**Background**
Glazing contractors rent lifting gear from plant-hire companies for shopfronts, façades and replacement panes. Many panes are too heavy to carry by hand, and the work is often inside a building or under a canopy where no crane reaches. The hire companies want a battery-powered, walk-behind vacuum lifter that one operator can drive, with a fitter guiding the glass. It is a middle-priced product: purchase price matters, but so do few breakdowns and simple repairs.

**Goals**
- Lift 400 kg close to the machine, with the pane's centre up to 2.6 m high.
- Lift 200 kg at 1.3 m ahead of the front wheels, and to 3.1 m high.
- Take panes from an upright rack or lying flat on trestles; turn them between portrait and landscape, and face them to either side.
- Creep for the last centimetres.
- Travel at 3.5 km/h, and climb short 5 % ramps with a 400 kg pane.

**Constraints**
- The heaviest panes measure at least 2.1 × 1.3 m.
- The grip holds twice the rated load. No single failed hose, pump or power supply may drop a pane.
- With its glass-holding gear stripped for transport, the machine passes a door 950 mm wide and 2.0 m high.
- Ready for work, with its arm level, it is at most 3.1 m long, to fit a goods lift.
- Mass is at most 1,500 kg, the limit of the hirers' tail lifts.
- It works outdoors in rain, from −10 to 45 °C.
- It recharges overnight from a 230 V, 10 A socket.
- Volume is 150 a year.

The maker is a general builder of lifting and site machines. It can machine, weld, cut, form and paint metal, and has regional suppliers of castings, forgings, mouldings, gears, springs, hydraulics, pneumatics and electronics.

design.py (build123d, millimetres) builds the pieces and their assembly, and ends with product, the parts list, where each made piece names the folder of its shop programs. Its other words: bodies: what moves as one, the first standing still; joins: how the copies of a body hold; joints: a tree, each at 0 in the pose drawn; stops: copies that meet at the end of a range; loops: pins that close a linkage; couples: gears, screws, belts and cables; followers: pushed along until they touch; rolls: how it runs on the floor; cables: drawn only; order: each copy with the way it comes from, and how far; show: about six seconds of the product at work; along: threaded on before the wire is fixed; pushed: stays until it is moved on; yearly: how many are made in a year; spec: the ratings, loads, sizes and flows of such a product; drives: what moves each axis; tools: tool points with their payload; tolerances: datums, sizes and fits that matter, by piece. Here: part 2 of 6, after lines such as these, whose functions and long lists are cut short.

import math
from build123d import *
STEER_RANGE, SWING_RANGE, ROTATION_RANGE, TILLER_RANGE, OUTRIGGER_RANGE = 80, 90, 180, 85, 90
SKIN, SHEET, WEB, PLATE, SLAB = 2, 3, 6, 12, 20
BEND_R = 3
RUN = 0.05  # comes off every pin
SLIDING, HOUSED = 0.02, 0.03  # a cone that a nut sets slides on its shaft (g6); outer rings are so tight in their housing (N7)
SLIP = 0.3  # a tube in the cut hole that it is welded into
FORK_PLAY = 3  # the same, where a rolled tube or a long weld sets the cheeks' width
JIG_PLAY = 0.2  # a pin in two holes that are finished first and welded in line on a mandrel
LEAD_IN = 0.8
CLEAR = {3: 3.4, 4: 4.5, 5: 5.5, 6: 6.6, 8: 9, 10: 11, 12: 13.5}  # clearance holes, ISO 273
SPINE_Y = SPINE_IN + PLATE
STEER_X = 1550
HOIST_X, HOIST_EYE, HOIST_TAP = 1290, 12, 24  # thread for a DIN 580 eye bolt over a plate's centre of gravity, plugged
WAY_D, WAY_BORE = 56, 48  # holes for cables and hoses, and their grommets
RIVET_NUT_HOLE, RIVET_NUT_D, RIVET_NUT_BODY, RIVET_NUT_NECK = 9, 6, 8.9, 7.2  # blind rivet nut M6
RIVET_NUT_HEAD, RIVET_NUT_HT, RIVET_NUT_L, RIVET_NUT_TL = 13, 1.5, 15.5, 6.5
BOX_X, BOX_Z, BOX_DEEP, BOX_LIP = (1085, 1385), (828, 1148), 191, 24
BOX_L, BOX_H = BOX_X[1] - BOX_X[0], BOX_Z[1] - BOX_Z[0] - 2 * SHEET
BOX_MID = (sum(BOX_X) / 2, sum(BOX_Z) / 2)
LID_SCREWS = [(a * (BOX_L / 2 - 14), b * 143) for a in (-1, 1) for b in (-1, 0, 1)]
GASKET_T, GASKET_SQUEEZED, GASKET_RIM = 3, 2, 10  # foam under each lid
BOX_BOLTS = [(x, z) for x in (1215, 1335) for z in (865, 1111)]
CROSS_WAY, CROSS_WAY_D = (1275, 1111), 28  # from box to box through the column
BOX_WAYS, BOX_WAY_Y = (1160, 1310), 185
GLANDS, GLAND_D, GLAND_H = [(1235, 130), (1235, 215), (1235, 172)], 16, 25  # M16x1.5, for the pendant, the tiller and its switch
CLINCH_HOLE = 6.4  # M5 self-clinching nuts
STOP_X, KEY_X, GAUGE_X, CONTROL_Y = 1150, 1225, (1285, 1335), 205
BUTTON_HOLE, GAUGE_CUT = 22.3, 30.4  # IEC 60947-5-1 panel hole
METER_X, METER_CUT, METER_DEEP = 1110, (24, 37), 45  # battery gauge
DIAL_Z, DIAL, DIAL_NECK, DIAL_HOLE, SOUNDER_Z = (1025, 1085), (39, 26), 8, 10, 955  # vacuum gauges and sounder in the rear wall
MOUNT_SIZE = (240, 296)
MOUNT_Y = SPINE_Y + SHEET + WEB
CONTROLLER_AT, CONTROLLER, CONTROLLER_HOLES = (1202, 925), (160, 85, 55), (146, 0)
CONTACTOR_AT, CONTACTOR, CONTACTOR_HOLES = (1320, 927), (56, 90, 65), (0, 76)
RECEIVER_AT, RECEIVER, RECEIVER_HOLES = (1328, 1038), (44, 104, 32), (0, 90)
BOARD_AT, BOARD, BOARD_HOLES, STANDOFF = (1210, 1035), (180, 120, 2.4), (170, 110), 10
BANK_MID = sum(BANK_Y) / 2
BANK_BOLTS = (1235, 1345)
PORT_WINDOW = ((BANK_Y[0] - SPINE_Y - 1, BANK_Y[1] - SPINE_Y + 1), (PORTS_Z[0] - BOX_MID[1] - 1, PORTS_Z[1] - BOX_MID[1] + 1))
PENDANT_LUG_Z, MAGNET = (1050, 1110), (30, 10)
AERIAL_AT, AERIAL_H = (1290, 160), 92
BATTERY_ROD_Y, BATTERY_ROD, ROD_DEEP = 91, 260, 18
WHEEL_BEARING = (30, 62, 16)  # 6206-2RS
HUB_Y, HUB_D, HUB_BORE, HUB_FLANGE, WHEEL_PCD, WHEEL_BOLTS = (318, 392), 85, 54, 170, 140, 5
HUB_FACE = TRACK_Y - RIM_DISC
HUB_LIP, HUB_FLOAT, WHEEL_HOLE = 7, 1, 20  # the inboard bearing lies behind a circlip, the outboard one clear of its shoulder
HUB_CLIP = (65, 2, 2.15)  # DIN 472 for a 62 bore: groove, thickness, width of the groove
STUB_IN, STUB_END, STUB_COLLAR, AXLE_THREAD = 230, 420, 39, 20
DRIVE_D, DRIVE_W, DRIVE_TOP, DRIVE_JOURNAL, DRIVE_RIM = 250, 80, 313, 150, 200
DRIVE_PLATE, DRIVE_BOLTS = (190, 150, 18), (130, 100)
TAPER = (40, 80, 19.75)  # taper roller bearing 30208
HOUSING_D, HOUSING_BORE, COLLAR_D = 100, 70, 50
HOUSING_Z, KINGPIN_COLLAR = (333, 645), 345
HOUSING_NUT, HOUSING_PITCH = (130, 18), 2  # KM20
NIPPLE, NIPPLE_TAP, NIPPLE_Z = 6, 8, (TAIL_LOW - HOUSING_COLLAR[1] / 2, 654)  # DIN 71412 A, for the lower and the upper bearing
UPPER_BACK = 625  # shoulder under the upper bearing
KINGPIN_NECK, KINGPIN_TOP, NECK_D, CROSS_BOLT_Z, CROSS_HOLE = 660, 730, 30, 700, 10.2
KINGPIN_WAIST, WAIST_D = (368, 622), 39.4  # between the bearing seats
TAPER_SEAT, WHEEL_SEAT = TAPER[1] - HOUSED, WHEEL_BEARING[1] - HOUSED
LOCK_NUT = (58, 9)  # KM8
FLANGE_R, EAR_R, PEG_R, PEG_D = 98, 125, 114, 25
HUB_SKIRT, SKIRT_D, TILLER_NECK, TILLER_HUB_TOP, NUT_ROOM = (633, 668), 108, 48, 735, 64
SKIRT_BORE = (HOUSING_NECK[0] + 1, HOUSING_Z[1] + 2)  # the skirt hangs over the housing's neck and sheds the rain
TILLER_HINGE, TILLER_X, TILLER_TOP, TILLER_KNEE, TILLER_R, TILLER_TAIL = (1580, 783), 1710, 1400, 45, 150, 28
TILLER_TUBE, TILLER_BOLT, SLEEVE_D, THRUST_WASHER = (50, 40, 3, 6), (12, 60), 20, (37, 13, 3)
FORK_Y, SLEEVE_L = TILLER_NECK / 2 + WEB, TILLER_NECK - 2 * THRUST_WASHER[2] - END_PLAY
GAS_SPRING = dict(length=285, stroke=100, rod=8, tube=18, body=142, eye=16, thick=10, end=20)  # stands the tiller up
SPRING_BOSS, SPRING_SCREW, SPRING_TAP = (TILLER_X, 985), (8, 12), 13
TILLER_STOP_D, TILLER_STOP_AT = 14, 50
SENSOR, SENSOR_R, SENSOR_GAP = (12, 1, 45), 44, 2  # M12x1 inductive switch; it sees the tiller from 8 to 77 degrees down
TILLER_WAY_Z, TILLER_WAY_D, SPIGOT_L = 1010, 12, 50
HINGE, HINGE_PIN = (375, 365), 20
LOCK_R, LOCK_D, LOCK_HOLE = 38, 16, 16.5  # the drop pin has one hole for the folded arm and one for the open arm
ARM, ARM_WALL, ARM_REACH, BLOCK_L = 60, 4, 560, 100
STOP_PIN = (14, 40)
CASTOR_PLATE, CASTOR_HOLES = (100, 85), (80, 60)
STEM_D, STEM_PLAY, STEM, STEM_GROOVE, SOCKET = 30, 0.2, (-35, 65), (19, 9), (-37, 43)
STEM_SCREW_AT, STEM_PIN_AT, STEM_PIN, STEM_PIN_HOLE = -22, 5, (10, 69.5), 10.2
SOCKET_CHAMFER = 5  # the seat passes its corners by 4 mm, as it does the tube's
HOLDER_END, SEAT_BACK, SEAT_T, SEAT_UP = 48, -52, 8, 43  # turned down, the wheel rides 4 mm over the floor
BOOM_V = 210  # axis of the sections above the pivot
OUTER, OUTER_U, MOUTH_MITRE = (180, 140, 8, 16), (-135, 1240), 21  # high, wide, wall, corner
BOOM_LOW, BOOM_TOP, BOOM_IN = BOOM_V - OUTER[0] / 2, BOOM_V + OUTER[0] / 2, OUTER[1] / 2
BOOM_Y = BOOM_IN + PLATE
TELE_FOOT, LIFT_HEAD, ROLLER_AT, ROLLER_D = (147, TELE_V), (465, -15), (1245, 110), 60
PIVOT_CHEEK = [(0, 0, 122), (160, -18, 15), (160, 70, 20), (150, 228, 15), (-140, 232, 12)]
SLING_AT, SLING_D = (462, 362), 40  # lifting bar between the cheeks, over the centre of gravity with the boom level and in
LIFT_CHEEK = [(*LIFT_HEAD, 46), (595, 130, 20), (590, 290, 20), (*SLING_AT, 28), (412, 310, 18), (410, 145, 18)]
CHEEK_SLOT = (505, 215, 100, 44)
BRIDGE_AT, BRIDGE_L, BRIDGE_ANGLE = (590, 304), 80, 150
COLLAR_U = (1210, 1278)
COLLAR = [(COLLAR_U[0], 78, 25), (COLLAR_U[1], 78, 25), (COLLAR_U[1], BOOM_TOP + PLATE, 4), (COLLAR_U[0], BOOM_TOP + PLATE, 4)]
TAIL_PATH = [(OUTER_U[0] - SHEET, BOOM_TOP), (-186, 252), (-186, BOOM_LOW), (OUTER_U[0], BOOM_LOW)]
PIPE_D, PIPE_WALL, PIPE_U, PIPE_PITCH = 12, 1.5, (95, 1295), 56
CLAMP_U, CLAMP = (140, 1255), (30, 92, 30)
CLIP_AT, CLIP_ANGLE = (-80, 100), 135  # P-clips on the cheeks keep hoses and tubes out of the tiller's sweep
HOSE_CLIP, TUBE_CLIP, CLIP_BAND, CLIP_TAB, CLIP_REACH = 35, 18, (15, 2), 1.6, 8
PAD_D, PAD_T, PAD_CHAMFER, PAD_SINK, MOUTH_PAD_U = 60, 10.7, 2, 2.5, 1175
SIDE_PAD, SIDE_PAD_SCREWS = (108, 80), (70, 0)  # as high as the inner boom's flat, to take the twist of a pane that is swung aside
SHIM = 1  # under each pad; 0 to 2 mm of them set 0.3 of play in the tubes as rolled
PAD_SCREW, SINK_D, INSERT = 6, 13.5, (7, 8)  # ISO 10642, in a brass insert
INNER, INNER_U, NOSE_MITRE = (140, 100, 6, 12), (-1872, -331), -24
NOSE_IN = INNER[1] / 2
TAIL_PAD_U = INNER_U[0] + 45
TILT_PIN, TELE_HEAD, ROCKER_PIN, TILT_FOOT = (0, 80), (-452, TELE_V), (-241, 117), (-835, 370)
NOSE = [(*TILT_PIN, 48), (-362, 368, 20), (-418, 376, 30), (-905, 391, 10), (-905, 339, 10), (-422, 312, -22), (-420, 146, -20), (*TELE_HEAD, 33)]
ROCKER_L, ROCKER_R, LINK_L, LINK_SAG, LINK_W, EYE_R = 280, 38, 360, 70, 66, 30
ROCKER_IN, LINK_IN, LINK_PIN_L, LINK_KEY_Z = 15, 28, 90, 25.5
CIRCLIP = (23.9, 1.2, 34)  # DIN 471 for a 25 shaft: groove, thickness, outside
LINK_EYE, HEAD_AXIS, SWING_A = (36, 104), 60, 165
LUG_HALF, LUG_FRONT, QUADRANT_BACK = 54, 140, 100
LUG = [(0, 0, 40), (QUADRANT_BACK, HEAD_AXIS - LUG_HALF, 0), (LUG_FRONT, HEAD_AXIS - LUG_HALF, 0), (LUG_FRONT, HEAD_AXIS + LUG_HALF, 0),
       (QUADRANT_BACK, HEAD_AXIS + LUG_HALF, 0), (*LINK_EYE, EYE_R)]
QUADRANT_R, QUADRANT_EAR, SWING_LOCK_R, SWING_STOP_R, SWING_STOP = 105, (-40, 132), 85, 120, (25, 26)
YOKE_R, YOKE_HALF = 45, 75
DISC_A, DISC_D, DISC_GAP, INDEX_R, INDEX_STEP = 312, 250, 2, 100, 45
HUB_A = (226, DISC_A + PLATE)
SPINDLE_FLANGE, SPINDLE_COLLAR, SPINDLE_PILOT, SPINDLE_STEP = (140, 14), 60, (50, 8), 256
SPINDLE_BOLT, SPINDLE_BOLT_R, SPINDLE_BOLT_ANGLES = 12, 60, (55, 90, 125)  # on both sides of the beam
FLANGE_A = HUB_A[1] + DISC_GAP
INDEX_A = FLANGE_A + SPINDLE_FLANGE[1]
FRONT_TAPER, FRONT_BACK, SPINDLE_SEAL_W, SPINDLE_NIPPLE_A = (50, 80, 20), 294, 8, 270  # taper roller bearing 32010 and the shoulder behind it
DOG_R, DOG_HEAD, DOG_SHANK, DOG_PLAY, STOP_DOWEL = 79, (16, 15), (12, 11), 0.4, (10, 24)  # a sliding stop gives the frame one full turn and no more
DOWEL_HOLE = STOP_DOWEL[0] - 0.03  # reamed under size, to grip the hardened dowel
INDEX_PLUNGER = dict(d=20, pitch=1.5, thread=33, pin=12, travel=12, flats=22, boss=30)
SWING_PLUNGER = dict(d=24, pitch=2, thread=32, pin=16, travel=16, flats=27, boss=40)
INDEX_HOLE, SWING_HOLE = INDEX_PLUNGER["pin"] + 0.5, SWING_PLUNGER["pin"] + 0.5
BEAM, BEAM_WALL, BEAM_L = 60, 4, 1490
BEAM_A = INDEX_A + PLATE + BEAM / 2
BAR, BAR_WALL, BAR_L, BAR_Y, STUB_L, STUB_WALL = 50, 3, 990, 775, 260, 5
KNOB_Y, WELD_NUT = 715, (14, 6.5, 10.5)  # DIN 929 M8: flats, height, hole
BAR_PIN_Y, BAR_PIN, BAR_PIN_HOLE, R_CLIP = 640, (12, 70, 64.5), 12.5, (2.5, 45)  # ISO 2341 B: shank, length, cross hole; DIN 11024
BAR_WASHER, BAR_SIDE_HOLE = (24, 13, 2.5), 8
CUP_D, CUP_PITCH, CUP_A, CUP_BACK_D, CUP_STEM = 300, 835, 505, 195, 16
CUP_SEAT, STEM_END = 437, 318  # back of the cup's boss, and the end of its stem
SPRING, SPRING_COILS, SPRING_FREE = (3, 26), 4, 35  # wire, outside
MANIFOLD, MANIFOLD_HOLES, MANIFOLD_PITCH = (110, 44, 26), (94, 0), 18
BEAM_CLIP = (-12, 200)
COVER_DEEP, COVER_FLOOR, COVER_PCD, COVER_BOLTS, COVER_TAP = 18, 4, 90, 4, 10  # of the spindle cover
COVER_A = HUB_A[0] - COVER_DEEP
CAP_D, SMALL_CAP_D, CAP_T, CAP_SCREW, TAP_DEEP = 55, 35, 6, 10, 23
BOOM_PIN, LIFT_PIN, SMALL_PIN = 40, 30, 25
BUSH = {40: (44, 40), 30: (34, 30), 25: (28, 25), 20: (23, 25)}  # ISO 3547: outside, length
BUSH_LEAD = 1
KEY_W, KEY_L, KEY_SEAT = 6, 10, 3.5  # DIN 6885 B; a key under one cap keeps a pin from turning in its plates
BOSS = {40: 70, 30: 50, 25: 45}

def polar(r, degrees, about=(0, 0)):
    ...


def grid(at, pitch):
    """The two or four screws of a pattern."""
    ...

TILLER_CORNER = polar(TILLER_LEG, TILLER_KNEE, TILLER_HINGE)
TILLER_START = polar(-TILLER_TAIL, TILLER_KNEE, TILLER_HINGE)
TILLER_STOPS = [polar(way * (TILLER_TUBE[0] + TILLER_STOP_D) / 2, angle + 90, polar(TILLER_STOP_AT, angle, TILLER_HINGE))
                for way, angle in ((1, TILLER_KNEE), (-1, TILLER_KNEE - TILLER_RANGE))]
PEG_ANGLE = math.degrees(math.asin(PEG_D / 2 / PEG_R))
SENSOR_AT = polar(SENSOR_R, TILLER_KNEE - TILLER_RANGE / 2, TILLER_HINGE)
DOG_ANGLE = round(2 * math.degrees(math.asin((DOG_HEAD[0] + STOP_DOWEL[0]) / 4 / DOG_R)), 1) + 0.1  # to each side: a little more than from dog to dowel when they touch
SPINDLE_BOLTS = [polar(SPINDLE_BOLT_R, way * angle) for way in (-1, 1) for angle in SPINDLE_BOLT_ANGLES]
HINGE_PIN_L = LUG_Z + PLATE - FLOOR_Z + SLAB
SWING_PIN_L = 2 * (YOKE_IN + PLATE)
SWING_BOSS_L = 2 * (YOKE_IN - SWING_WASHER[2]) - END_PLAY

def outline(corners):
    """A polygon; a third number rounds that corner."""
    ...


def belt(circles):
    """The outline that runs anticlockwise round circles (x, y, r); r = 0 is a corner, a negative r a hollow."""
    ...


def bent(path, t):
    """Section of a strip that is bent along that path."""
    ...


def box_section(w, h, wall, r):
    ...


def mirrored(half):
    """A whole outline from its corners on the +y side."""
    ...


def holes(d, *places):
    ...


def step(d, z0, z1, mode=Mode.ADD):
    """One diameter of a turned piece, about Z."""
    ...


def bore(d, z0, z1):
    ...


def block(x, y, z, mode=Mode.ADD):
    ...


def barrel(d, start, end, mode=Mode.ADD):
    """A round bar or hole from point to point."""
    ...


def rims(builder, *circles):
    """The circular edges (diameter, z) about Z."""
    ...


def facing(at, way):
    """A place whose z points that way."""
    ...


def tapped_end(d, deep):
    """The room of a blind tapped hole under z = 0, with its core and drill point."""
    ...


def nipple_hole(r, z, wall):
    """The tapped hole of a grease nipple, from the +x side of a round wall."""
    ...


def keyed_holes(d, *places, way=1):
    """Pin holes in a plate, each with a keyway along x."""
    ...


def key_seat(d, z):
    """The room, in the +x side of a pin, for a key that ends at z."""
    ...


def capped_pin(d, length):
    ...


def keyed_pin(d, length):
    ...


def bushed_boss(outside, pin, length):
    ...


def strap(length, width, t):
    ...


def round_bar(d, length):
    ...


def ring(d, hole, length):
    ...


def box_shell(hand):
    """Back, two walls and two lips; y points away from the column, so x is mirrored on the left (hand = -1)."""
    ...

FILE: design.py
def make_valve_box():
    with BuildPart() as box:
        add(box_shell(-1))
        block((-BOX_L / 2, SHEET - BOX_L / 2), *PORT_WINDOW, Mode.SUBTRACT)  # the port block comes through here
    return box.part


REAR_HOLES = {DIAL_HOLE: DIAL_Z, BUTTON_HOLE: [SOUNDER_Z]}


def make_control_box():
    with BuildPart() as box:
        add(box_shell(1))
        for d, levels in REAR_HOLES.items():
            with Locations(*[facing((BOX_L / 2, CONTROL_Y - SPINE_Y, z - BOX_MID[1]), (1, 0, 0)) for z in levels]):
                Hole(d / 2, SHEET)
    return box.part


def box_end():
    with BuildPart() as plate:
        with BuildSketch():
            with Locations((BOX_MID[0], SPINE_Y + BOX_DEEP / 2)):
                RectangleRounded(BOX_L, BOX_DEEP, BEND_R + SHEET)
        extrude(amount=SHEET)
    return plate.part


def make_valve_box_top():
    with BuildPart() as plate:
        add(box_end())
        holes(CLEAR[10], AERIAL_AT)
    return plate.part


def make_valve_box_bottom():
    with BuildPart() as plate:
        add(box_end())
        holes(CLEAR[8], *[(x, BANK_MID) for x in BANK_BOLTS])
    return plate.part


def make_control_box_top():
    with BuildPart() as plate:
        add(box_end())
        holes(BUTTON_HOLE, (STOP_X, CONTROL_Y), (KEY_X, CONTROL_Y))
        with Locations(*[(x, CONTROL_Y) for x in GAUGE_X]):
            Box(GAUGE_CUT, GAUGE_CUT, 3 * SHEET, mode=Mode.SUBTRACT)
        with Locations((METER_X, CONTROL_Y)):
            Box(*METER_CUT, 3 * SHEET, mode=Mode.SUBTRACT)
    return plate.part


def make_control_box_bottom():
    with BuildPart() as plate:
        add(box_end())
        holes(WAY_D, *[(x, BOX_WAY_Y) for x in BOX_WAYS])
        holes(GLAND_D + 0.5, *GLANDS)
    return plate.part


def make_box_lid():
    with BuildPart() as lid:
        with BuildSketch():
            RectangleRounded(BOX_L, BOX_Z[1] - BOX_Z[0], 4)
        extrude(amount=SKIN)
        holes(CLEAR[5], *LID_SCREWS)
    return lid.part


def make_lid_gasket():
    high = BOX_Z[1] - BOX_Z[0]
    with BuildPart() as gasket:
        with BuildSketch():
            RectangleRounded(BOX_L, high, 4)
            RectangleRounded(BOX_L - 2 * BOX_LIP, high - 2 * GASKET_RIM, 4, mode=Mode.SUBTRACT)
        extrude(amount=GASKET_T)
        holes(CLEAR[5], *LID_SCREWS)
    return gasket.part


UNIT_SCREWS = [*grid(CONTROLLER_AT, CONTROLLER_HOLES), *grid(CONTACTOR_AT, CONTACTOR_HOLES), *grid(RECEIVER_AT, RECEIVER_HOLES)]


def make_mounting_plate():
    with BuildPart() as plate:
        with BuildSketch():
            with Locations(BOX_MID):
                RectangleRounded(*MOUNT_SIZE, 6)
        extrude(amount=WEB)
        holes(CLEAR[8], *BOX_BOLTS)
        holes(CROSS_WAY_D, CROSS_WAY)
        holes(5, *UNIT_SCREWS)
        holes(3, *grid(BOARD_AT, BOARD_HOLES))
    return plate.part


def make_valve_board():
    with BuildPart() as board:
        block((-BOARD[0] / 2, BOARD[0] / 2), (-BOARD[1] / 2, BOARD[1] / 2), (0, BOARD[2]))
        holes(3.2, *grid((0, 0), BOARD_HOLES))
    return board.part


# ================================================================ wheel hubs, steering, tiller
def make_wheel_hub():
    inner, high = HUB_Y
    low = inner - HUB_LIP
    with BuildPart() as hub:
        step(HUB_D, low, high)
        step(HUB_FLANGE, HUB_FACE - PLATE, HUB_FACE)
        bore(HUB_BORE, low, high)
        bore(WHEEL_SEAT, low, inner + WHEEL_BEARING[2])
        bore(HUB_CLIP[0], inner - HUB_CLIP[2], inner)
        bore(WHEEL_SEAT, high - WHEEL_BEARING[2] - HUB_FLOAT, high)
        chamfer(rims(hub, *[(d, z) for d in (HUB_D, WHEEL_SEAT) for z in (low, high)]), LEAD_IN)
        with Locations((0, 0, HUB_FACE)):
            with PolarLocations(WHEEL_PCD / 2, WHEEL_BOLTS):
                Hole(12 / 2)
            with PolarLocations(WHEEL_PCD / 2, WHEEL_BOLTS, 180 / WHEEL_BOLTS):
                Hole(WHEEL_HOLE / 2)
    return hub.part


def make_bearing_spacer():
    return ring(STUB_COLLAR, WHEEL_BEARING[0] + 0.2, HUB_Y[1] - HUB_Y[0] - 2 * WHEEL_BEARING[2])


def make_kingpin():
    collar, seat, run_out = COLLAR_D - RUN, TAPER[0] - SLIDING, UPPER_BACK + TAPER[2] - 3
    with BuildPart() as pin:
        step(collar, DRIVE_TOP + 4, KINGPIN_COLLAR)
        step(seat, KINGPIN_COLLAR, run_out)
        step(TAPER[0], run_out, KINGPIN_NECK)
        step(NECK_D - RUN, KINGPIN_NECK, KINGPIN_TOP)
        low, high = KINGPIN_WAIST
        revolve(Plane.XZ * outline([(seat / 2, low), (seat / 2, high), (WAIST_D / 2, high - 2), (WAIST_D / 2, low + 2)]), Axis.Z, mode=Mode.SUBTRACT)
        chamfer(rims(pin, (collar, KINGPIN_COLLAR), (TAPER[0], KINGPIN_NECK), (NECK_D - RUN, KINGPIN_TOP)), LEAD_IN)
        holes(CROSS_HOLE, facing((0, 0, CROSS_BOLT_Z), (1, 0, 0)))
    return pin.part


def make_kingpin_flange():
    stop = 180 - STEER_RANGE - PEG_ANGLE  # where an ear meets the peg
    with BuildPart() as flange:
        with BuildSketch():
            Circle(FLANGE_R)
            for way in (-1, 1):
                Polygon(*[polar(r, way * a) for r, a in ((80, stop), (EAR_R, stop), (EAR_R, stop - 12), (80, stop - 35))[::way]], align=None)
        extrude(amount=PLATE)
        holes(COLLAR_D + SLIP, (0, 0))
        holes(CLEAR[12], *grid((0, 0), DRIVE_BOLTS))
    return flange.part


def make_tiller_hub():
    with BuildPart() as hub:
        step(SKIRT_D, *HUB_SKIRT)
        step(TILLER_NECK, HUB_SKIRT[1], TILLER_HUB_TOP)
        chamfer(rims(hub, (SKIRT_D, HUB_SKIRT[1])), 4)
        bore(SKIRT_BORE[0], HUB_SKIRT[0], SKIRT_BORE[1])
        bore(NUT_ROOM, HUB_SKIRT[0], KINGPIN_NECK)
        bore(NECK_D, KINGPIN_NECK, TILLER_HUB_TOP)
        chamfer(rims(hub, (NECK_D, KINGPIN_NECK)), LEAD_IN)
        holes(CROSS_HOLE, facing((0, 0, CROSS_BOLT_Z), (1, 0, 0)))
        nipple_hole(SKIRT_D / 2, NIPPLE_Z[1], (SKIRT_D - NUT_ROOM) / 2)
    return hub.part


def make_tiller_fork():
    with BuildPart() as fork:
        extrude(belt([(STEER_X - 18, HUB_SKIRT[1], 0), (STEER_X + 18, HUB_SKIRT[1], 0), (*TILLER_STOPS[1], 17), (*SENSOR_AT, 16), (*TILLER_STOPS[0], 17),
                      (STEER_X - 8, TILLER_HINGE[1], 10)]), amount=WEB)
        holes(TILLER_BOLT[0] + 0.1, TILLER_HINGE)
        holes(TILLER_STOP_D + SLIP, *TILLER_STOPS)
        holes(SENSOR[0], SENSOR_AT)
    return fork.part


def make_tiller_stop():
    return round_bar(TILLER_STOP_D, 2 * FORK_Y)


def spring_seat(length):
    """A cross bar that ends on z = 0, where it takes a screw of the gas spring."""
    with BuildPart() as bar:
        step(TILLER_STOP_D, -length, 0)
        add(tapped_end(6, SPRING_TAP), mode=Mode.SUBTRACT)
    return bar.part


def make_spring_stop():
    return spring_seat(2 * FORK_Y)


def make_spring_boss():
    return spring_seat(FORK_Y + TILLER_TUBE[1] / 2)


def make_tiller_arm():
    with BuildPart() as arm:
        with BuildLine() as path:
            FilletPolyline(TILLER_START, TILLER_CORNER, (TILLER_X, TILLER_TOP), radius=TILLER_R)
        sweep(Plane((TILLER_X, TILLER_TOP, 0), x_dir=(1, 0, 0), z_dir=(0, -1, 0)) * box_section(*TILLER_TUBE), path.wire())
        holes(SLEEVE_D, TILLER_HINGE)
        holes(TILLER_STOP_D, SPRING_BOSS)
        with Locations(facing((TILLER_X - TILLER_TUBE[0] / 2, TILLER_WAY_Z, 0), (-1, 0, 0))):
            Hole(TILLER_WAY_D / 2, 2 * TILLER_TUBE[2])
        with Locations(facing((TILLER_X + TILLER_TUBE[0] / 2, TILLER_TOP - SPIGOT_L / 2, 0), (1, 0, 0))):
            Hole(CLEAR[6] / 2, 2 * TILLER_TUBE[2])
    return arm.part


def make_tiller_sleeve():
    return ring(SLEEVE_D - 0.2, TILLER_BOLT[0] + 0.1, SLEEVE_L)


# ================================================================ outriggers: z runs along the arm from its hinge, y up
def make_outrigger_block():
    with BuildPart() as bar:
        block((-ARM / 2, ARM / 2), (-ARM / 2, ARM / 2), (-ARM / 2, BLOCK_L - ARM / 2))
        holes(HINGE_PIN, facing((0, 0, 0), (0, 1, 0)))
        holes(LOCK_HOLE, facing((0, 0, LOCK_R), (0, 1, 0)))
    return bar.part


def make_outrigger_arm():
    with BuildPart() as arm:
        extrude(box_section(ARM, ARM, ARM_WALL, 2 * ARM_WALL), amount=ARM_REACH + SOCKET[0] - BLOCK_L + ARM / 2)
    return arm.part


def make_castor_socket():
    with BuildPart() as socket:
        block((-ARM / 2, ARM / 2), (-ARM / 2, ARM / 2), SOCKET)
        chamfer(socket.edges().filter_by(Axis.Z), SOCKET_CHAMFER)
        Hole(STEM_D / 2)
        holes(STEM_PIN_HOLE, facing((0, 0, STEM_PIN_AT), (1, 0, 0)))
        barrel(8, (0, 0, STEM_SCREW_AT), (0, -ARM / 2, STEM_SCREW_AT), Mode.SUBTRACT)
    return socket.part


def make_castor_stem():
    groove, wide = STEM_GROOVE
    with BuildPart() as stem:
        step(STEM_D - STEM_PLAY, *STEM)
        chamfer(stem.edges().filter_by(GeomType.CIRCLE), LEAD_IN)
        bore(STEM_D, STEM_SCREW_AT - wide / 2, STEM_SCREW_AT + wide / 2)  # a screw's tip in this groove keeps the holder on the arm
        step(groove, STEM[0] + LEAD_IN, 0)
        holes(STEM_PIN_HOLE, facing((0, 0, STEM_PIN_AT), (1, 0, 0)))
    return stem.part


def make_castor_seat():
    with BuildPart() as seat:
        extrude(outline(mirrored([(SEAT_BACK, CASTOR_PLATE[1] / 2, 8), (HOLDER_END + PLATE, CASTOR_PLATE[1] / 2)])[::-1]), amount=SEAT_T)
        holes(8, *grid((0, 0), CASTOR_HOLES))
    return seat.part


def make_holder_end():
    half = CASTOR_PLATE[1] / 2
    with BuildPart() as plate:
        extrude(belt([(0, 0, ARM / 2), (half, SEAT_UP, 0), (-half, SEAT_UP, 0)]), amount=PLATE)
        holes(STEM_D + 0.1, (0, 0))
    return plate.part


def make_outrigger_stop():
    return round_bar(*STOP_PIN)


def make_outrigger_pin():
    return capped_pin(HINGE_PIN, HINGE_PIN_L)


# ================================================================ booms: the tubes lie along z, with x up
def boom_tube(section, span, mitre):
    with BuildPart() as tube:
        extrude(Plane.XY.offset(span[0]) * box_section(*section), amount=span[1] - span[0] + section[0])
        split(bisect_by=Plane((0, 0, span[1]), z_dir=(-math.tan(math.radians(mitre)), 0, 1)), keep=Keep.BOTTOM)
    return tube.part


def pad_places(section, u, ways):
    """Where the wear pads stand on a tube's faces, facing outward, with y along the tube."""
    return [Plane((x * section[0] / 2, y * section[1] / 2, u), (y, -x, 0), (x, y, 0)).location for x, y in ways]


MOUTH_PADS, MOUTH_SIDES = pad_places(OUTER, MOUTH_PAD_U, [(1, 0)]), pad_places(OUTER, MOUTH_PAD_U, [(0, 1), (0, -1)])
TAIL_PADS, TAIL_SIDES = pad_places(INNER, TAIL_PAD_U, [(1, 0), (-1, 0)]), pad_places(INNER, TAIL_PAD_U, [(0, 1), (0, -1)])
SIDE_PAD_HOLES = grid((0, 0), SIDE_PAD_SCREWS)
MOUTH_SCREWS = [*MOUTH_PADS, *[pad * Pos(*p) for pad in MOUTH_SIDES for p in SIDE_PAD_HOLES]]
TAIL_SCREWS = [*TAIL_PADS, *[pad * Pos(*p) for pad in TAIL_SIDES for p in SIDE_PAD_HOLES]]
SIDE_PAD_SECTION = [(SIDE_PAD[1] / 2, 0), (SIDE_PAD[1] / 2, PAD_T - PAD_CHAMFER), (SIDE_PAD[1] / 2 - PAD_CHAMFER, PAD_T),
                    (PAD_CHAMFER - SIDE_PAD[1] / 2, PAD_T), (-SIDE_PAD[1] / 2, PAD_T - PAD_CHAMFER), (-SIDE_PAD[1] / 2, 0)]


def make_outer_boom():
    with BuildPart() as boom:
        add(boom_tube(OUTER, OUTER_U, MOUTH_MITRE))
        with Locations(*MOUTH_SCREWS):
            CounterSinkHole(CLEAR[PAD_SCREW] / 2, SINK_D / 2, 2 * OUTER[2], 90)
    return boom.part


def make_inner_boom():
    with BuildPart() as boom:
        add(boom_tube(INNER, INNER_U, NOSE_MITRE))
        with Locations(*TAIL_SCREWS):
            Hole(PAD_SCREW / 2, 2 * INNER[2])
    return boom.part


def make_inner_end():
    return strap(INNER[0] / math.cos(math.radians(NOSE_MITRE)) - 6, INNER[1], WEB)


def make_pivot_cheek():
    with BuildPart() as cheek:
        extrude(belt(PIVOT_CHEEK), amount=PLATE)
        holes(BOOM_PIN + JIG_PLAY, (0, 0))
        keyed_holes(SMALL_PIN, TELE_FOOT)
        holes(6, CLIP_AT)
        holes(8, (CLAMP_U[0], BOOM_V))
    return cheek.part


def make_lift_cheek():
    with BuildPart() as cheek:
        with BuildSketch():
            add(belt(LIFT_CHEEK))
            with Locations(CHEEK_SLOT[:2]):
                SlotOverall(*CHEEK_SLOT[2:], mode=Mode.SUBTRACT)  # slot weld
        extrude(amount=PLATE)
        keyed_holes(LIFT_PIN + JIG_PLAY, LIFT_HEAD)
    return cheek.part


def make_cheek_bridge():
    return strap(BRIDGE_L, OUTER[1], WEB)


def make_lifting_bar():
    return round_bar(SLING_D, OUTER[1])


def make_collar_side():
    with BuildPart() as side:
        extrude(outline(COLLAR), amount=PLATE)
        holes(HINGE_PIN, ROLLER_AT)
        holes(8, (CLAMP_U[1], BOOM_V))
    return side.part


def make_collar_top():
    return strap(COLLAR_U[1] - COLLAR_U[0], OUTER[1], PLATE)


def make_boom_tail():
    with BuildPart() as tail:
        extrude(bent(TAIL_PATH, SHEET), amount=OUTER[1] - 2 * SHEET)
    return tail.part


def make_boom_tail_side():
    with BuildPart() as side:
        extrude(outline([(OUTER_U[0], BOOM_TOP), TAIL_PATH[0], *[(*p, BEND_R + SHEET) for p in TAIL_PATH[1:-1]], TAIL_PATH[-1]]), amount=SHEET)
    return side.part


def make_mouth_roller():
    return bushed_boss(ROLLER_D - 0.04, HINGE_PIN, 2 * BOOM_IN - FORK_PLAY)


def make_mouth_pad():
    with BuildPart() as pad:
        step(PAD_D, 0, PAD_T)
        chamfer(rims(pad, (PAD_D, PAD_T)), PAD_CHAMFER)
        Hole(INSERT[0] / 2)
    return pad.part


def make_tail_pad():
    with BuildPart() as pad:
        step(PAD_D, 0, PAD_T)
        chamfer(rims(pad, (PAD_D, PAD_T)), PAD_CHAMFER)
        with Locations((0, 0, PAD_T)):
            CounterSinkHole(CLEAR[PAD_SCREW] / 2, SINK_D / 2 + PAD_SINK, PAD_T, 90)  # the screw's head lies below the wearing face
    return pad.part


def make_pad_shim():
    return ring(PAD_D, CLEAR[PAD_SCREW], SHIM)


def side_pad():
    with BuildPart() as pad:
        extrude(Plane.YZ * outline(SIDE_PAD_SECTION), amount=SIDE_PAD[0] / 2, both=True)
    return pad.part


def make_mouth_side_pad():
    with BuildPart() as pad:
        add(side_pad())
        holes(INSERT[0], *SIDE_PAD_HOLES)
    return pad.part


def make_tail_side_pad():
    with BuildPart() as pad:
        add(side_pad())
        with Locations(*[(*p, PAD_T) for p in SIDE_PAD_HOLES]):
            CounterSinkHole(CLEAR[PAD_SCREW] / 2, SINK_D / 2 + PAD_SINK, PAD_T, 90)
    return pad.part


def make_side_shim():
    with BuildPart() as shim:
        with BuildSketch():
            RectangleRounded(*SIDE_PAD, 3)
        extrude(amount=SHIM)
        holes(CLEAR[PAD_SCREW], *SIDE_PAD_HOLES)
    return shim.part


def make_boom_pipe():
    return ring(PIPE_D, PIPE_D - 2 * PIPE_WALL, PIPE_U[1] - PIPE_U[0])


def make_nose_plate():
    with BuildPart() as plate:
        extrude(belt(NOSE), amount=PLATE)
        keyed_holes(SMALL_PIN, TILT_PIN, TELE_HEAD, ROCKER_PIN, TILT_FOOT)
    return plate.part


# ================================================================ pins
def make_boom_pin():
    return capped_pin(BOOM_PIN, 2 * BOOM_Y)


def make_lift_head_pin():
    return keyed_pin(LIFT_PIN, 2 * BOOM_Y)


def make_lift_foot_pin():
    return keyed_pin(LIFT_PIN, 2 * SPINE_Y)


def make_telescope_pin():
    return keyed_pin(SMALL_PIN, 2 * BOOM_Y)


def make_roller_pin():
    return capped_pin(HINGE_PIN, 2 * BOOM_Y)


def make_nose_pin():
    return keyed_pin(SMALL_PIN, 2 * (NOSE_IN + PLATE))


def make_swing_pin():
    return capped_pin(LIFT_PIN, SWING_PIN_L)


CIRCLIP_Z = LINK_IN + PLATE + 0.3


def make_link_pin():
    with BuildPart() as pin:
        Cylinder((SMALL_PIN - RUN) / 2, LINK_PIN_L)
        chamfer(pin.edges().filter_by(GeomType.CIRCLE), LEAD_IN)
        for way in (-1, 1):
            bore(SMALL_PIN, way * CIRCLIP_Z, way * (CIRCLIP_Z + CIRCLIP[1] + 0.1))
        Cylinder(CIRCLIP[0] / 2, LINK_PIN_L - 2 * LEAD_IN)
        add(key_seat(SMALL_PIN, LINK_KEY_Z), mode=Mode.SUBTRACT)
    return pin.part


def make_pin_cap():
    return ring(CAP_D, CLEAR[CAP_SCREW], CAP_T)


def make_small_cap():
    return ring(SMALL_CAP_D, CLEAR[CAP_SCREW], CAP_T)


# ================================================================ tilt linkage and head
def make_rocker_plate():
    with BuildPart() as plate:
        extrude(belt([(0, 0, ROCKER_R), (ROCKER_L, 0, EYE_R)]), amount=PLATE)
        holes(BOSS[SMALL_PIN] + SLIP, (0, 0))
        keyed_holes(SMALL_PIN, (ROCKER_L, 0), way=-1)
    return plate.part


def make_nose_boss():
    return bushed_boss(BOSS[SMALL_PIN], SMALL_PIN, 2 * NOSE_IN - FORK_PLAY)


def make_curved_link():
    with BuildPart() as link:
        with BuildSketch():
            with BuildLine(mode=Mode.PRIVATE):
                middle = ThreePointArc((0, 0), (LINK_L / 2, LINK_SAG), (LINK_L, 0))
            SlotArc(middle, LINK_W)
        extrude(amount=PLATE)
        holes(BUSH[SMALL_PIN][0], (0, 0), (LINK_L, 0))
    return link.part

def make_head_lug():
    with BuildPart() as lug:
        extrude(belt(LUG), amount=PLATE)
        holes(BOSS[SMALL_PIN] + SLIP, (0, 0))
        keyed_holes(SMALL_PIN, LINK_EYE)
    return lug.part


def make_swing_quadrant():
    back, neck, ear = QUADRANT_BACK - SWING_A, ROCKER_IN + PLATE, -SWING_STOP[0] / 2  # the ears stop the swing
    with BuildPart() as quadrant:
        with BuildSketch():
            Circle(QUADRANT_R)
            split(bisect_by=Plane.YZ.offset(ear))
            add(outline(mirrored([(ear, QUADRANT_EAR[1]), (*QUADRANT_EAR, 10), (back, neck)])))
        extrude(amount=PLATE)
        holes(BOSS[LIFT_PIN] + SLIP, (0, 0))
        holes(SWING_HOLE, *[polar(SWING_LOCK_R, a) for a in range(-SWING_RANGE, SWING_RANGE + 1, 30)])
    return quadrant.part


def make_swing_boss():
    return bushed_boss(BOSS[LIFT_PIN], LIFT_PIN, SWING_BOSS_L)


def yoke_plate():
    with BuildPart() as plate:
        extrude(belt([(0, 0, YOKE_R), (DISC_A - SWING_A, -YOKE_HALF, 0), (DISC_A - SWING_A, YOKE_HALF, 0)]), amount=PLATE)
        holes(LIFT_PIN + JIG_PLAY, (0, 0))
    return plate.part


def make_upper_yoke():
    with BuildPart() as plate:
        add(yoke_plate())
        holes(SWING_PLUNGER["boss"] + SLIP, (SWING_LOCK_R, 0))
    return plate.part


def make_lower_yoke():
    with BuildPart() as plate:
        add(yoke_plate())
        holes(SWING_STOP[0] + SLIP, (SWING_STOP_R, 0))
    return plate.part


def make_swing_peg():
    return round_bar(*SWING_STOP)


def make_yoke_disc():
    reach = DOG_ANGLE - math.degrees(DOG_PLAY / 2 / DOG_R)
    with BuildPart() as disc:
        with BuildSketch():
            Circle(DISC_D / 2)
            with BuildLine(mode=Mode.PRIVATE):
                track = CenterArc((0, 0), DOG_R, -reach, 2 * reach)
            SlotArc(track, DOG_SHANK[0] + DOG_PLAY, mode=Mode.SUBTRACT)  # the stop dog slides here
        extrude(amount=PLATE)
        holes(HOUSING_D + SLIP, (0, 0))
        holes(INDEX_PLUNGER["boss"] + SLIP, (-INDEX_R, 0))
    return disc.part


def make_stop_dog():
    with BuildPart() as dog:
        step(DOG_HEAD[0], 0, DOG_HEAD[1])
        step(DOG_SHANK[0], -DOG_SHANK[1], 0)
        chamfer(rims(dog, DOG_HEAD, (DOG_SHANK[0], -DOG_SHANK[1])), LEAD_IN)
    return dog.part


def make_plunger_boss():
    return ring(INDEX_PLUNGER["boss"], INDEX_PLUNGER["d"], INDEX_PLUNGER["thread"])


def make_swing_lock_boss():
    return ring(SWING_PLUNGER["boss"], SWING_PLUNGER["d"], SWING_PLUNGER["thread"])


COVER_HOLES = [polar(COVER_PCD / 2, 360 * (k + 0.5) / COVER_BOLTS) for k in range(COVER_BOLTS)]


def make_spindle_housing():
    low, high = HUB_A
    with BuildPart() as housing:
        step(HOUSING_D, low, high)
        bore(HOUSING_BORE, low, high)
        bore(TAPER_SEAT, low, low + TAPER[2])
        bore(TAPER_SEAT, FRONT_BACK, high)
        chamfer(rims(housing, (TAPER_SEAT, low), (TAPER_SEAT, high)), LEAD_IN)
        with Locations(*[facing((*p, low), (0, 0, -1)) for p in COVER_HOLES]):
            add(tapped_end(4, COVER_TAP), mode=Mode.SUBTRACT)
        nipple_hole(HOUSING_D / 2, SPINDLE_NIPPLE_A, (HOUSING_D - HOUSING_BORE) / 2)
    return housing.part


def make_spindle_cover():
    with BuildPart() as cover:
        step(HOUSING_D, COVER_A, HUB_A[0])
        bore(HOUSING_BORE, COVER_A + COVER_FLOOR, HUB_A[0])
        chamfer(rims(cover, (HOUSING_D, COVER_A)), LEAD_IN)
        holes(CLEAR[4], *[(*p, COVER_A) for p in COVER_HOLES])
    return cover.part


SPINDLE_END = HUB_A[0] - LOCK_NUT[1] - 3


def make_spindle():
    rear, front, collar, pilot = TAPER[0] - SLIDING, FRONT_TAPER[0] - SLIDING, SPINDLE_COLLAR - RUN, SPINDLE_PILOT[0] - RUN
    run_out, shoulder, nose = HUB_A[0] + 3, FRONT_BACK + FRONT_TAPER[2], INDEX_A + SPINDLE_PILOT[1]
    with BuildPart() as spindle:
        step(TAPER[0], SPINDLE_END, run_out)
        step(rear, run_out, SPINDLE_STEP)
        step(front, SPINDLE_STEP, shoulder)
        step(collar, shoulder, FLANGE_A)
        step(SPINDLE_FLANGE[0], FLANGE_A, INDEX_A)
        step(pilot, INDEX_A, nose)
        chamfer(rims(spindle, (TAPER[0], SPINDLE_END), (front, SPINDLE_STEP), (collar, shoulder), (pilot, nose)), LEAD_IN)
        holes(SPINDLE_BOLT, *[(*p, INDEX_A) for p in SPINDLE_BOLTS])
    return spindle.part


def make_index_disc():
    with BuildPart() as disc:
        step(DISC_D, 0, PLATE)
        holes(SPINDLE_PILOT[0] + SLIP, (0, 0))
        holes(CLEAR[SPINDLE_BOLT], *SPINDLE_BOLTS)
        holes(DOWEL_HOLE, (-DOG_R, 0))
        with PolarLocations(INDEX_R, 360 // INDEX_STEP):
            Hole(INDEX_HOLE / 2)
    return disc.part


# ================================================================ cup frame: the tubes lie along z, with x toward the glass
def make_frame_beam():
    with BuildPart() as beam:
        extrude(box_section(BEAM, BEAM, BEAM_WALL, 2 * BEAM_WALL), amount=BEAM_L / 2, both=True)
        holes(WELD_NUT[2], *[facing((0, 0, way * KNOB_Y), (0, 1, 0)) for way in (-1, 1)])
        holes(BAR_PIN_HOLE, *[facing((0, 0, way * BAR_PIN_Y), (1, 0, 0)) for way in (-1, 1)])
        with Locations(facing((BEAM_CLIP[0], BEAM / 2, BEAM_CLIP[1]), (0, 1, 0))):
            Hole(6 / 2, 2 * BEAM_WALL)
        with Locations(*[facing((BEAM / 2, 0, way * MANIFOLD_HOLES[0] / 2), (1, 0, 0)) for way in (-1, 1)]):
            Hole(4 / 2, 2 * BEAM_WALL)
    return beam.part


def make_cup_bar():
    with BuildPart() as bar:
        extrude(box_section(BAR, BAR, BAR_WALL, 2 * BAR_WALL), amount=BAR_L / 2, both=True)
        holes(CUP_STEM + 0.5, *[facing((0, 0, way * CUP_PITCH / 2), (1, 0, 0)) for way in (-1, 1)])
        holes(BAR_SIDE_HOLE, *[facing((0, 0, way * CUP_PITCH / 2), (0, 1, 0)) for way in (-1, 1)])
    return bar.part


def make_bar_stub():
    with BuildPart() as stub:
        extrude(box_section(BAR, BAR, STUB_WALL, 2 * STUB_WALL), amount=STUB_L)
        holes(BAR_PIN_HOLE, facing((0, 0, BAR_Y - BAR / 2 - BAR_PIN_Y), (1, 0, 0)))
    return stub.part


SPRING_L = CUP_SEAT - BEAM_A - BAR / 2


def make_cup_spring():
    return ring(SPRING[1], SPRING[1] - 2 * SPRING[0], SPRING_L)


# ================================================================ standard parts
FLATS = {6: 10, 8: 13, 10: 16, 12: 18, 16: 24, 20: 30}


def hexagon(flats, z0, z1, mode=Mode.ADD):
    with BuildSketch(Plane.XY.offset(z0)) as sketch:
        RegularPolygon(flats / 2, 6, major_radius=False)
    extrude(sketch.sketch, amount=z1 - z0, mode=mode)


def make_socket_screw(d, length):
    with BuildPart() as screw:
        step({4: 7, 6: 10, 8: 13, 12: 18}[d], 0, d)
        step(d, -length, 0)
        hexagon({4: 3, 6: 5, 8: 6, 12: 10}[d], 0.45 * d, d, Mode.SUBTRACT)
    return screw.part


def make_button_screw(d, length):
    head, high, key = {3: (5.7, 1.65, 2), 4: (7.6, 2.2, 2.5), 5: (9.5, 2.75, 3), 6: (10.5, 3.3, 4), 10: (17.5, 5.5, 6)}[d]
    with BuildPart() as screw:
        with BuildSketch(Plane.XZ):
            with BuildLine():
                Polyline((0.2 * head, high), (0, high), (0, -length), (d / 2, -length), (d / 2, 0), (head / 2, 0), (head / 2, 0.15 * high))
                ThreePointArc((head / 2, 0.15 * high), (0.38 * head, 0.67 * high), (0.2 * head, high))
            make_face()
        revolve(axis=Axis.Z)
        hexagon(key, 0.4 * high, high, Mode.SUBTRACT)
    return screw.part


def make_sunk_screw(d, length):
    head, key = 2.24 * d, {3: 2, 6: 4}[d]
    with BuildPart() as screw:
        revolve(Plane.XZ * outline([(0, 0), (head / 2, 0), (d / 2, (d - head) / 2), (d / 2, -length), (0, -length)]), Axis.Z)
        hexagon(key, -0.44 * d, 0, Mode.SUBTRACT)
    return screw.part


SHOULDER = {8: (6, 11, 13, 5.5, 4), 12: (10, 16, 18, 8, 6)}  # ISO 7379: thread, its length, head, its height, key


def make_shoulder_screw(d, length):
    """The end of its shoulder lies on z = 0."""
    size, threaded, head, high, key = SHOULDER[d]
    with BuildPart() as screw:
        step(size, -threaded, 0)
        step(d - 0.02, 0, length)
        step(head, length, length + high)
        hexagon(key, length + 0.4 * high, length + high, Mode.SUBTRACT)
    return screw.part


def make_hood_nut():
    with BuildPart() as nut:
        Cylinder(RIVET_NUT_HEAD / 2, RIVET_NUT_HT, align=(Align.CENTER, Align.CENTER, Align.MIN))
        Cylinder(RIVET_NUT_BODY / 2, RIVET_NUT_L - RIVET_NUT_HT, align=(Align.CENTER, Align.CENTER, Align.MAX))
        chamfer(nut.faces().sort_by(Axis.Z)[0].edges(), 0.4)
        with Locations((0, 0, (RIVET_NUT_HT - RIVET_NUT_L) / 2 - 0.3)):
            with PolarLocations(RIVET_NUT_BODY / 2, 24):  # straight knurl
                Box(0.3, 0.06 * RIVET_NUT_BODY, RIVET_NUT_L - RIVET_NUT_HT - 0.6, mode=Mode.SUBTRACT)
        Cylinder(RIVET_NUT_D / 2, 3 * RIVET_NUT_L, mode=Mode.SUBTRACT)
        with Locations((0, 0, RIVET_NUT_HT - RIVET_NUT_L + RIVET_NUT_TL)):  # the neck that folds
            Cylinder(RIVET_NUT_NECK / 2, RIVET_NUT_L, align=(Align.CENTER, Align.CENTER, Align.MIN), mode=Mode.SUBTRACT)
    return nut.part


def make_lid_nut():
    with BuildPart() as nut:
        step(8.7, 0, 2)
        step(CLINCH_HOLE, -0.9, 0)
        Hole(5 / 2)
    return nut.part


def make_weld_nut():
    flats, high, pilot = WELD_NUT
    with BuildPart() as nut:
        hexagon(flats, 0, high)
        step(pilot - RUN, -0.9, 0)
        Hole(8 / 2)
    return nut.part


def make_bar_pin():
    d, length, cross = BAR_PIN
    with BuildPart() as pin:
        step(d, -length, 0)
        step(20, 0, 4)
        chamfer(rims(pin, (d, -length), (20, 4)), 2 * LEAD_IN)
        holes(3.2, facing((0, 0, -cross), (1, 0, 0)))
    return pin.part


def make_bar_clip():
    """Its straight leg lies along x, in the pin's cross hole."""
    wire, length = R_CLIP
    grip, loop, bend, y = (BAR_PIN[0] + wire) / 2 + RUN, 2.4 * wire, 2 * wire, 3.2 * wire
    x = math.sqrt((grip + bend) ** 2 - y**2)
    back = -x - math.sqrt((bend + loop) ** 2 - (y - loop) ** 2)
    f, g, tip = loop / (loop + bend), grip / (grip + bend), length + back - loop - wire / 2
    with BuildPart() as clip:
        with BuildLine() as path:
            leg = Line((tip, 0), (back, 0))
            for end in ((back + f * (-x - back), loop + f * (y - loop)), (-g * x, g * y), (g * x, g * y), (x + 0.77 * bend, y - 0.64 * bend)):
                leg = TangentArc(leg @ 1, end, tangent=leg % 1)
        with BuildSketch(Plane((tip, 0, 0), z_dir=(-1, 0, 0))):
            Circle(wire / 2)
        sweep(path=path.line)
    return clip.part


def make_pad_insert():
    with BuildPart() as insert:
        step(INSERT[0], -INSERT[1], 0)
        Hole(PAD_SCREW / 2)
    return insert.part


def make_hex_bolt(d, length):
    with BuildPart() as bolt:
        hexagon(FLATS[d], 0, {8: 5.3, 10: 6.4, 12: 7.5}[d])
        step(d, -length, 0)
    return bolt.part


def make_hoist_plug():
    with BuildPart() as screw:
        step(HOIST_EYE, -HOIST_EYE, 0)
        hexagon(6, -4.8, 0, Mode.SUBTRACT)
    return screw.part


def make_pin_key():
    with BuildPart() as key:
        block((0, KEY_W), (-KEY_W / 2, KEY_W / 2), (-KEY_L, 0))
    return key.part


def make_lock_nut(d):
    high, insert = {6: (5.2, 7), 8: (6.8, 9.2), 10: (8.4, 11.4), 16: (14.8, 19.6), 20: (18, 24)}[d]
    with BuildPart() as nut:
        hexagon(FLATS[d], 0, high)
        with Locations((0, 0, (high + insert) / 2)):
            Cone(0.47 * FLATS[d], 0.4 * FLATS[d], insert - high)
        Hole(d / 2)
    return nut.part


def make_stop_dowel():
    with BuildPart() as dowel:
        step(STOP_DOWEL[0], 0, STOP_DOWEL[1])
        chamfer(dowel.edges().filter_by(GeomType.CIRCLE), 1)
    return dowel.part


def make_grease_nipple():
    with BuildPart() as nipple:
        revolve(Plane.XZ * outline([(0, -5.5), (NIPPLE / 2, -5.5), (NIPPLE / 2, 3), (2.45, 4.4), (2.45, 5.8), (3.25, 6.8), (3.25, 7.9), (1.6, 10.5), (0, 10.5)]), Axis.Z)
        hexagon(7, 0, 3)
        bore(2.5, -5.5, 3)
    return nipple.part


def make_castor_pin():
    d, length = STEM_PIN
    with BuildPart() as pin:
        step(d, -length, 0)
        chamfer(rims(pin, (d, -length)), 1.5)
        step(14, 0, 3)
        block((-2.5, 2.5), (-4.5, 4.5), (3, 13))
        with Locations((0, -11.5, 10)):
            Torus(11.5, 1)
    return pin.part


def clip_centre(d):
    """The middle of a P-clip's loop, which is open along y; its screw stands on the origin."""
    r = d / 2 + CLIP_BAND[1]
    return (r + CLIP_REACH, 0, r)


def make_p_clip(d):
    (x, _, z), half = clip_centre(d), CLIP_BAND[0] / 2
    with BuildPart() as clip:
        barrel(2 * z, (x, -half, z), (x, half, z))
        block((-half, x), (-half, half), (0, CLIP_TAB))
        barrel(d, (x, -half, z), (x, half, z), Mode.SUBTRACT)
        Hole(CLEAR[6] / 2)
    return clip.part


def make_hub_circlip():
    r = HUB_CLIP[0] / 2
    with BuildPart() as clip:
        with BuildSketch():
            Circle(r)
            with Locations((0, -1.1)):
                Circle(r - 4.4, mode=Mode.SUBTRACT)
            with Locations((0, 4.5 - r)):
                RectangleRounded(19, 6, 2)
                Rectangle(8, 14, mode=Mode.SUBTRACT)
            with Locations(*grid((0, 4.8 - r), (13.2, 0))):
                Circle(1.25, mode=Mode.SUBTRACT)
        extrude(amount=HUB_CLIP[1])
    return clip.part


def make_battery_rod():
    with BuildPart() as rod:
        step(8, -BATTERY_ROD, 0)
    return rod.part


def make_bush(pin, length=None):
    outside, length = BUSH[pin][0], length or BUSH[pin][1]
    with BuildPart() as bush:
        step(outside, 0, length)
        chamfer(bush.edges().filter_by(GeomType.CIRCLE), BUSH_LEAD, BUSH_LEAD * math.tan(math.radians(20)), reference=bush.faces().filter_by(GeomType.CYLINDER)[0])
        Hole(pin / 2)
        chamfer(rims(bush, (pin, 0), (pin, length)), 0.1 * (outside - pin))
        with Locations((0, -outside / 2, 0)):
            Box(0.1 + 0.008 * outside, outside, 3 * length, mode=Mode.SUBTRACT)  # the joint
    return bush.part


def make_circlip():
    with BuildPart() as clip:
        with BuildSketch():
            with Locations((0.6, 0)):
                Circle(CIRCLIP[0] / 2 + 2.4)
            with Locations((-CIRCLIP[2] / 2 + 3.5, 0)):
                RectangleRounded(7, 12, 2)
            Circle(CIRCLIP[0] / 2, mode=Mode.SUBTRACT)
            with Locations((-CIRCLIP[0] / 2, 0)):
                Rectangle(14, 2, mode=Mode.SUBTRACT)
        extrude(amount=CIRCLIP[1])
    return clip.part


def make_taper_cup(size, inner):
    slope = math.tan(math.radians(inner["race"]))
    with BuildPart() as cup:
        step(size[1], 0, inner["cup"])
        fillet(rims(cup, (size[1], 0)), inner["corner"])
        Cone(0.04 - inner["apex"] * slope, 0.04 + (inner["cup"] - inner["apex"]) * slope, inner["cup"], align=(Align.CENTER, Align.CENTER, Align.MIN), mode=Mode.SUBTRACT)
    return cup.part


def make_taper_cone(size, inner):
    inside_d, outside_d, back = size
    wide, roller, count, lean, apex, reach = [inner[key] for key in ("cone", "roller", "rollers", "lean", "apex", "reach")]
    half = math.radians(inner["race"] - lean)  # the roller's own taper
    slope, long, rib = math.tan(math.radians(lean) - half), 0.68 * wide, 0.12 * roller
    low, high = back - 0.87 * wide, back - 0.19 * wide  # the raceway lies between two ribs
    r_low, r_high = (low - apex) * slope + 0.05, (high - apex) * slope + 0.05
    cage, flare = (inside_d + outside_d) / 4 + 0.2 * roller, 0.41 * wide * math.tan(math.radians(lean))
    with BuildPart() as cone:
        with Locations((0, 0, (low + high) / 2)):
            Cone(cage - flare, cage + flare, 0.82 * wide)
            Cone(cage - flare - rib, cage + flare - rib, 0.82 * wide, mode=Mode.SUBTRACT)
        with Locations(*[Rot(0, 0, 360 * k / count) * Pos(0, 0, apex) * Rot(0, lean, 0) * Pos(0, 0, reach) for k in range(count)]):
            Cone((reach - long / 2) * math.tan(half), (reach + long / 2) * math.tan(half), long)
        revolve(Plane.XZ * outline([(inside_d / 2, back - wide), (r_low + rib, back - wide), (r_low + rib, low), (r_low, low), (r_high, high),
                                    (r_high + 0.35 * roller, high), (r_high + 0.35 * roller, back), (inside_d / 2, back, inner["corner"])]), Axis.Z)
    return cone.part


def make_wheel_bearing_outer():
    with BuildPart() as race:
        step(WHEEL_BEARING[1], 0, WHEEL_BEARING[2])
        Hole(52 / 2)
        bore(55.6, 4, WHEEL_BEARING[2] - 4)  # raceway
    return race.part


def make_wheel_bearing_inner():
    with BuildPart() as race:
        step(40, 0, WHEEL_BEARING[2])
        step(51.9, 1, WHEEL_BEARING[2] - 1)  # seals
        step(55.5, 4.04, WHEEL_BEARING[2] - 4.04)  # balls
        Hole(WHEEL_BEARING[0] / 2)
    return race.part


def gas_spring_eye(way):
    with BuildPart() as eye:
        Cylinder(GAS_SPRING["eye"] / 2, GAS_SPRING["thick"])
        block((0, way * GAS_SPRING["end"]), (-6, 6), (-GAS_SPRING["thick"] / 2, GAS_SPRING["thick"] / 2))
        Hole(SPRING_SCREW[0] / 2 + RUN)
    return eye.part


GAS_ROOM, GAS_PISTON = GAS_SPRING["end"] + 6, (15, 8)


def make_gas_spring_tube():
    mouth = GAS_SPRING["end"] + GAS_SPRING["body"]
    with BuildPart() as tube:
        barrel(GAS_SPRING["tube"], (GAS_SPRING["end"], 0, 0), (mouth, 0, 0))
        fillet(tube.edges().filter_by(GeomType.CIRCLE), 1)
        add(gas_spring_eye(1))
        barrel(GAS_PISTON[0], (GAS_ROOM, 0, 0), (GAS_ROOM + GAS_PISTON[1] + GAS_SPRING["stroke"], 0, 0), Mode.SUBTRACT)
        barrel(GAS_SPRING["rod"] + 0.1, (GAS_ROOM, 0, 0), (mouth, 0, 0), Mode.SUBTRACT)
    return tube.part


def make_gas_spring_rod():
    tail = GAS_ROOM + GAS_SPRING["stroke"] - GAS_SPRING["length"]
    with BuildPart() as rod:
        add(gas_spring_eye(-1))
        barrel(GAS_SPRING["rod"], (tail, 0, 0), (-GAS_SPRING["end"], 0, 0))
        barrel(GAS_PISTON[0] - 0.1, (tail, 0, 0), (tail + GAS_PISTON[1], 0, 0))
    return rod.part


def make_thin_nut(d):
    with BuildPart() as nut:
        hexagon(FLATS[d], 0, d / 2)
        Hole(d / 2)
    return nut.part


def make_magnet():
    return round_bar(*MAGNET)


def make_bearing_nut():
    with BuildPart() as nut:
        step(LOCK_NUT[0], 0, LOCK_NUT[1])
        chamfer(rims(nut, (LOCK_NUT[0], 0)), 2)
        with PolarLocations(LOCK_NUT[0] / 2, 4):
            Box(5, 6, 3 * LOCK_NUT[1], mode=Mode.SUBTRACT)
        Hole(TAPER[0] / 2)
    return nut.part


def make_housing_nut():
    d, high = HOUSING_NUT
    with BuildPart() as nut:
        step(d, 0, high)
        chamfer(rims(nut, (d, high)), 4)
        with PolarLocations(d / 2, 4):
            Box(8, 10, 3 * high, mode=Mode.SUBTRACT)
        Hole(HOUSING_D / 2)
    return nut.part


def make_shaft_seal(shaft, wide):
    inner, outer = (shaft - RUN) / 2, TAPER[1] / 2
    with BuildPart() as seal:
        revolve(Plane.XZ * outline([(inner + 2, 0), (outer, 0), (outer, wide), (outer - 2, wide), (outer - 2, 2), (inner + 4, 2), (inner + 3, wide - 2), (inner, wide - 3), (inner, wide - 4)]), Axis.Z)
    return seal.part


def make_grommet(wall, hole=WAY_D, inside_d=WAY_BORE):
    outside = hole + min(hole / 3, 8)
    with BuildPart() as grommet:
        step(outside, 0, 2)
        step(outside, -wall - 2, -wall)
        fillet(grommet.edges().filter_by(GeomType.CIRCLE), 0.8)
        step(hole, -wall, 0)
        Hole(inside_d / 2)
    return grommet.part


def make_cross_sleeve():
    return ring(CROSS_WAY_D, CROSS_WAY_D - 6, 2 * MOUNT_Y + 8)


def make_cable_gland():
    with BuildPart() as gland:
        step(GLAND_D, -8, 0)
        hexagon(19, 0, 3.5)
        step(15.2, 3.5, 5.5)
        step(21.2, 5.5, GLAND_H)
        fillet(rims(gland, (21.2, GLAND_H)), 3)
        Hole(8 / 2)
    return gland.part


def make_gland_nut():
    with BuildPart() as nut:
        hexagon(22, 0, 5)
        Hole(GLAND_D / 2)
    return nut.part


def make_standoff():
    with BuildPart() as post:
        hexagon(5.5, 0, STANDOFF)
        step(3, -5, 0)
        bore(3, STANDOFF - 7, STANDOFF)
    return post.part
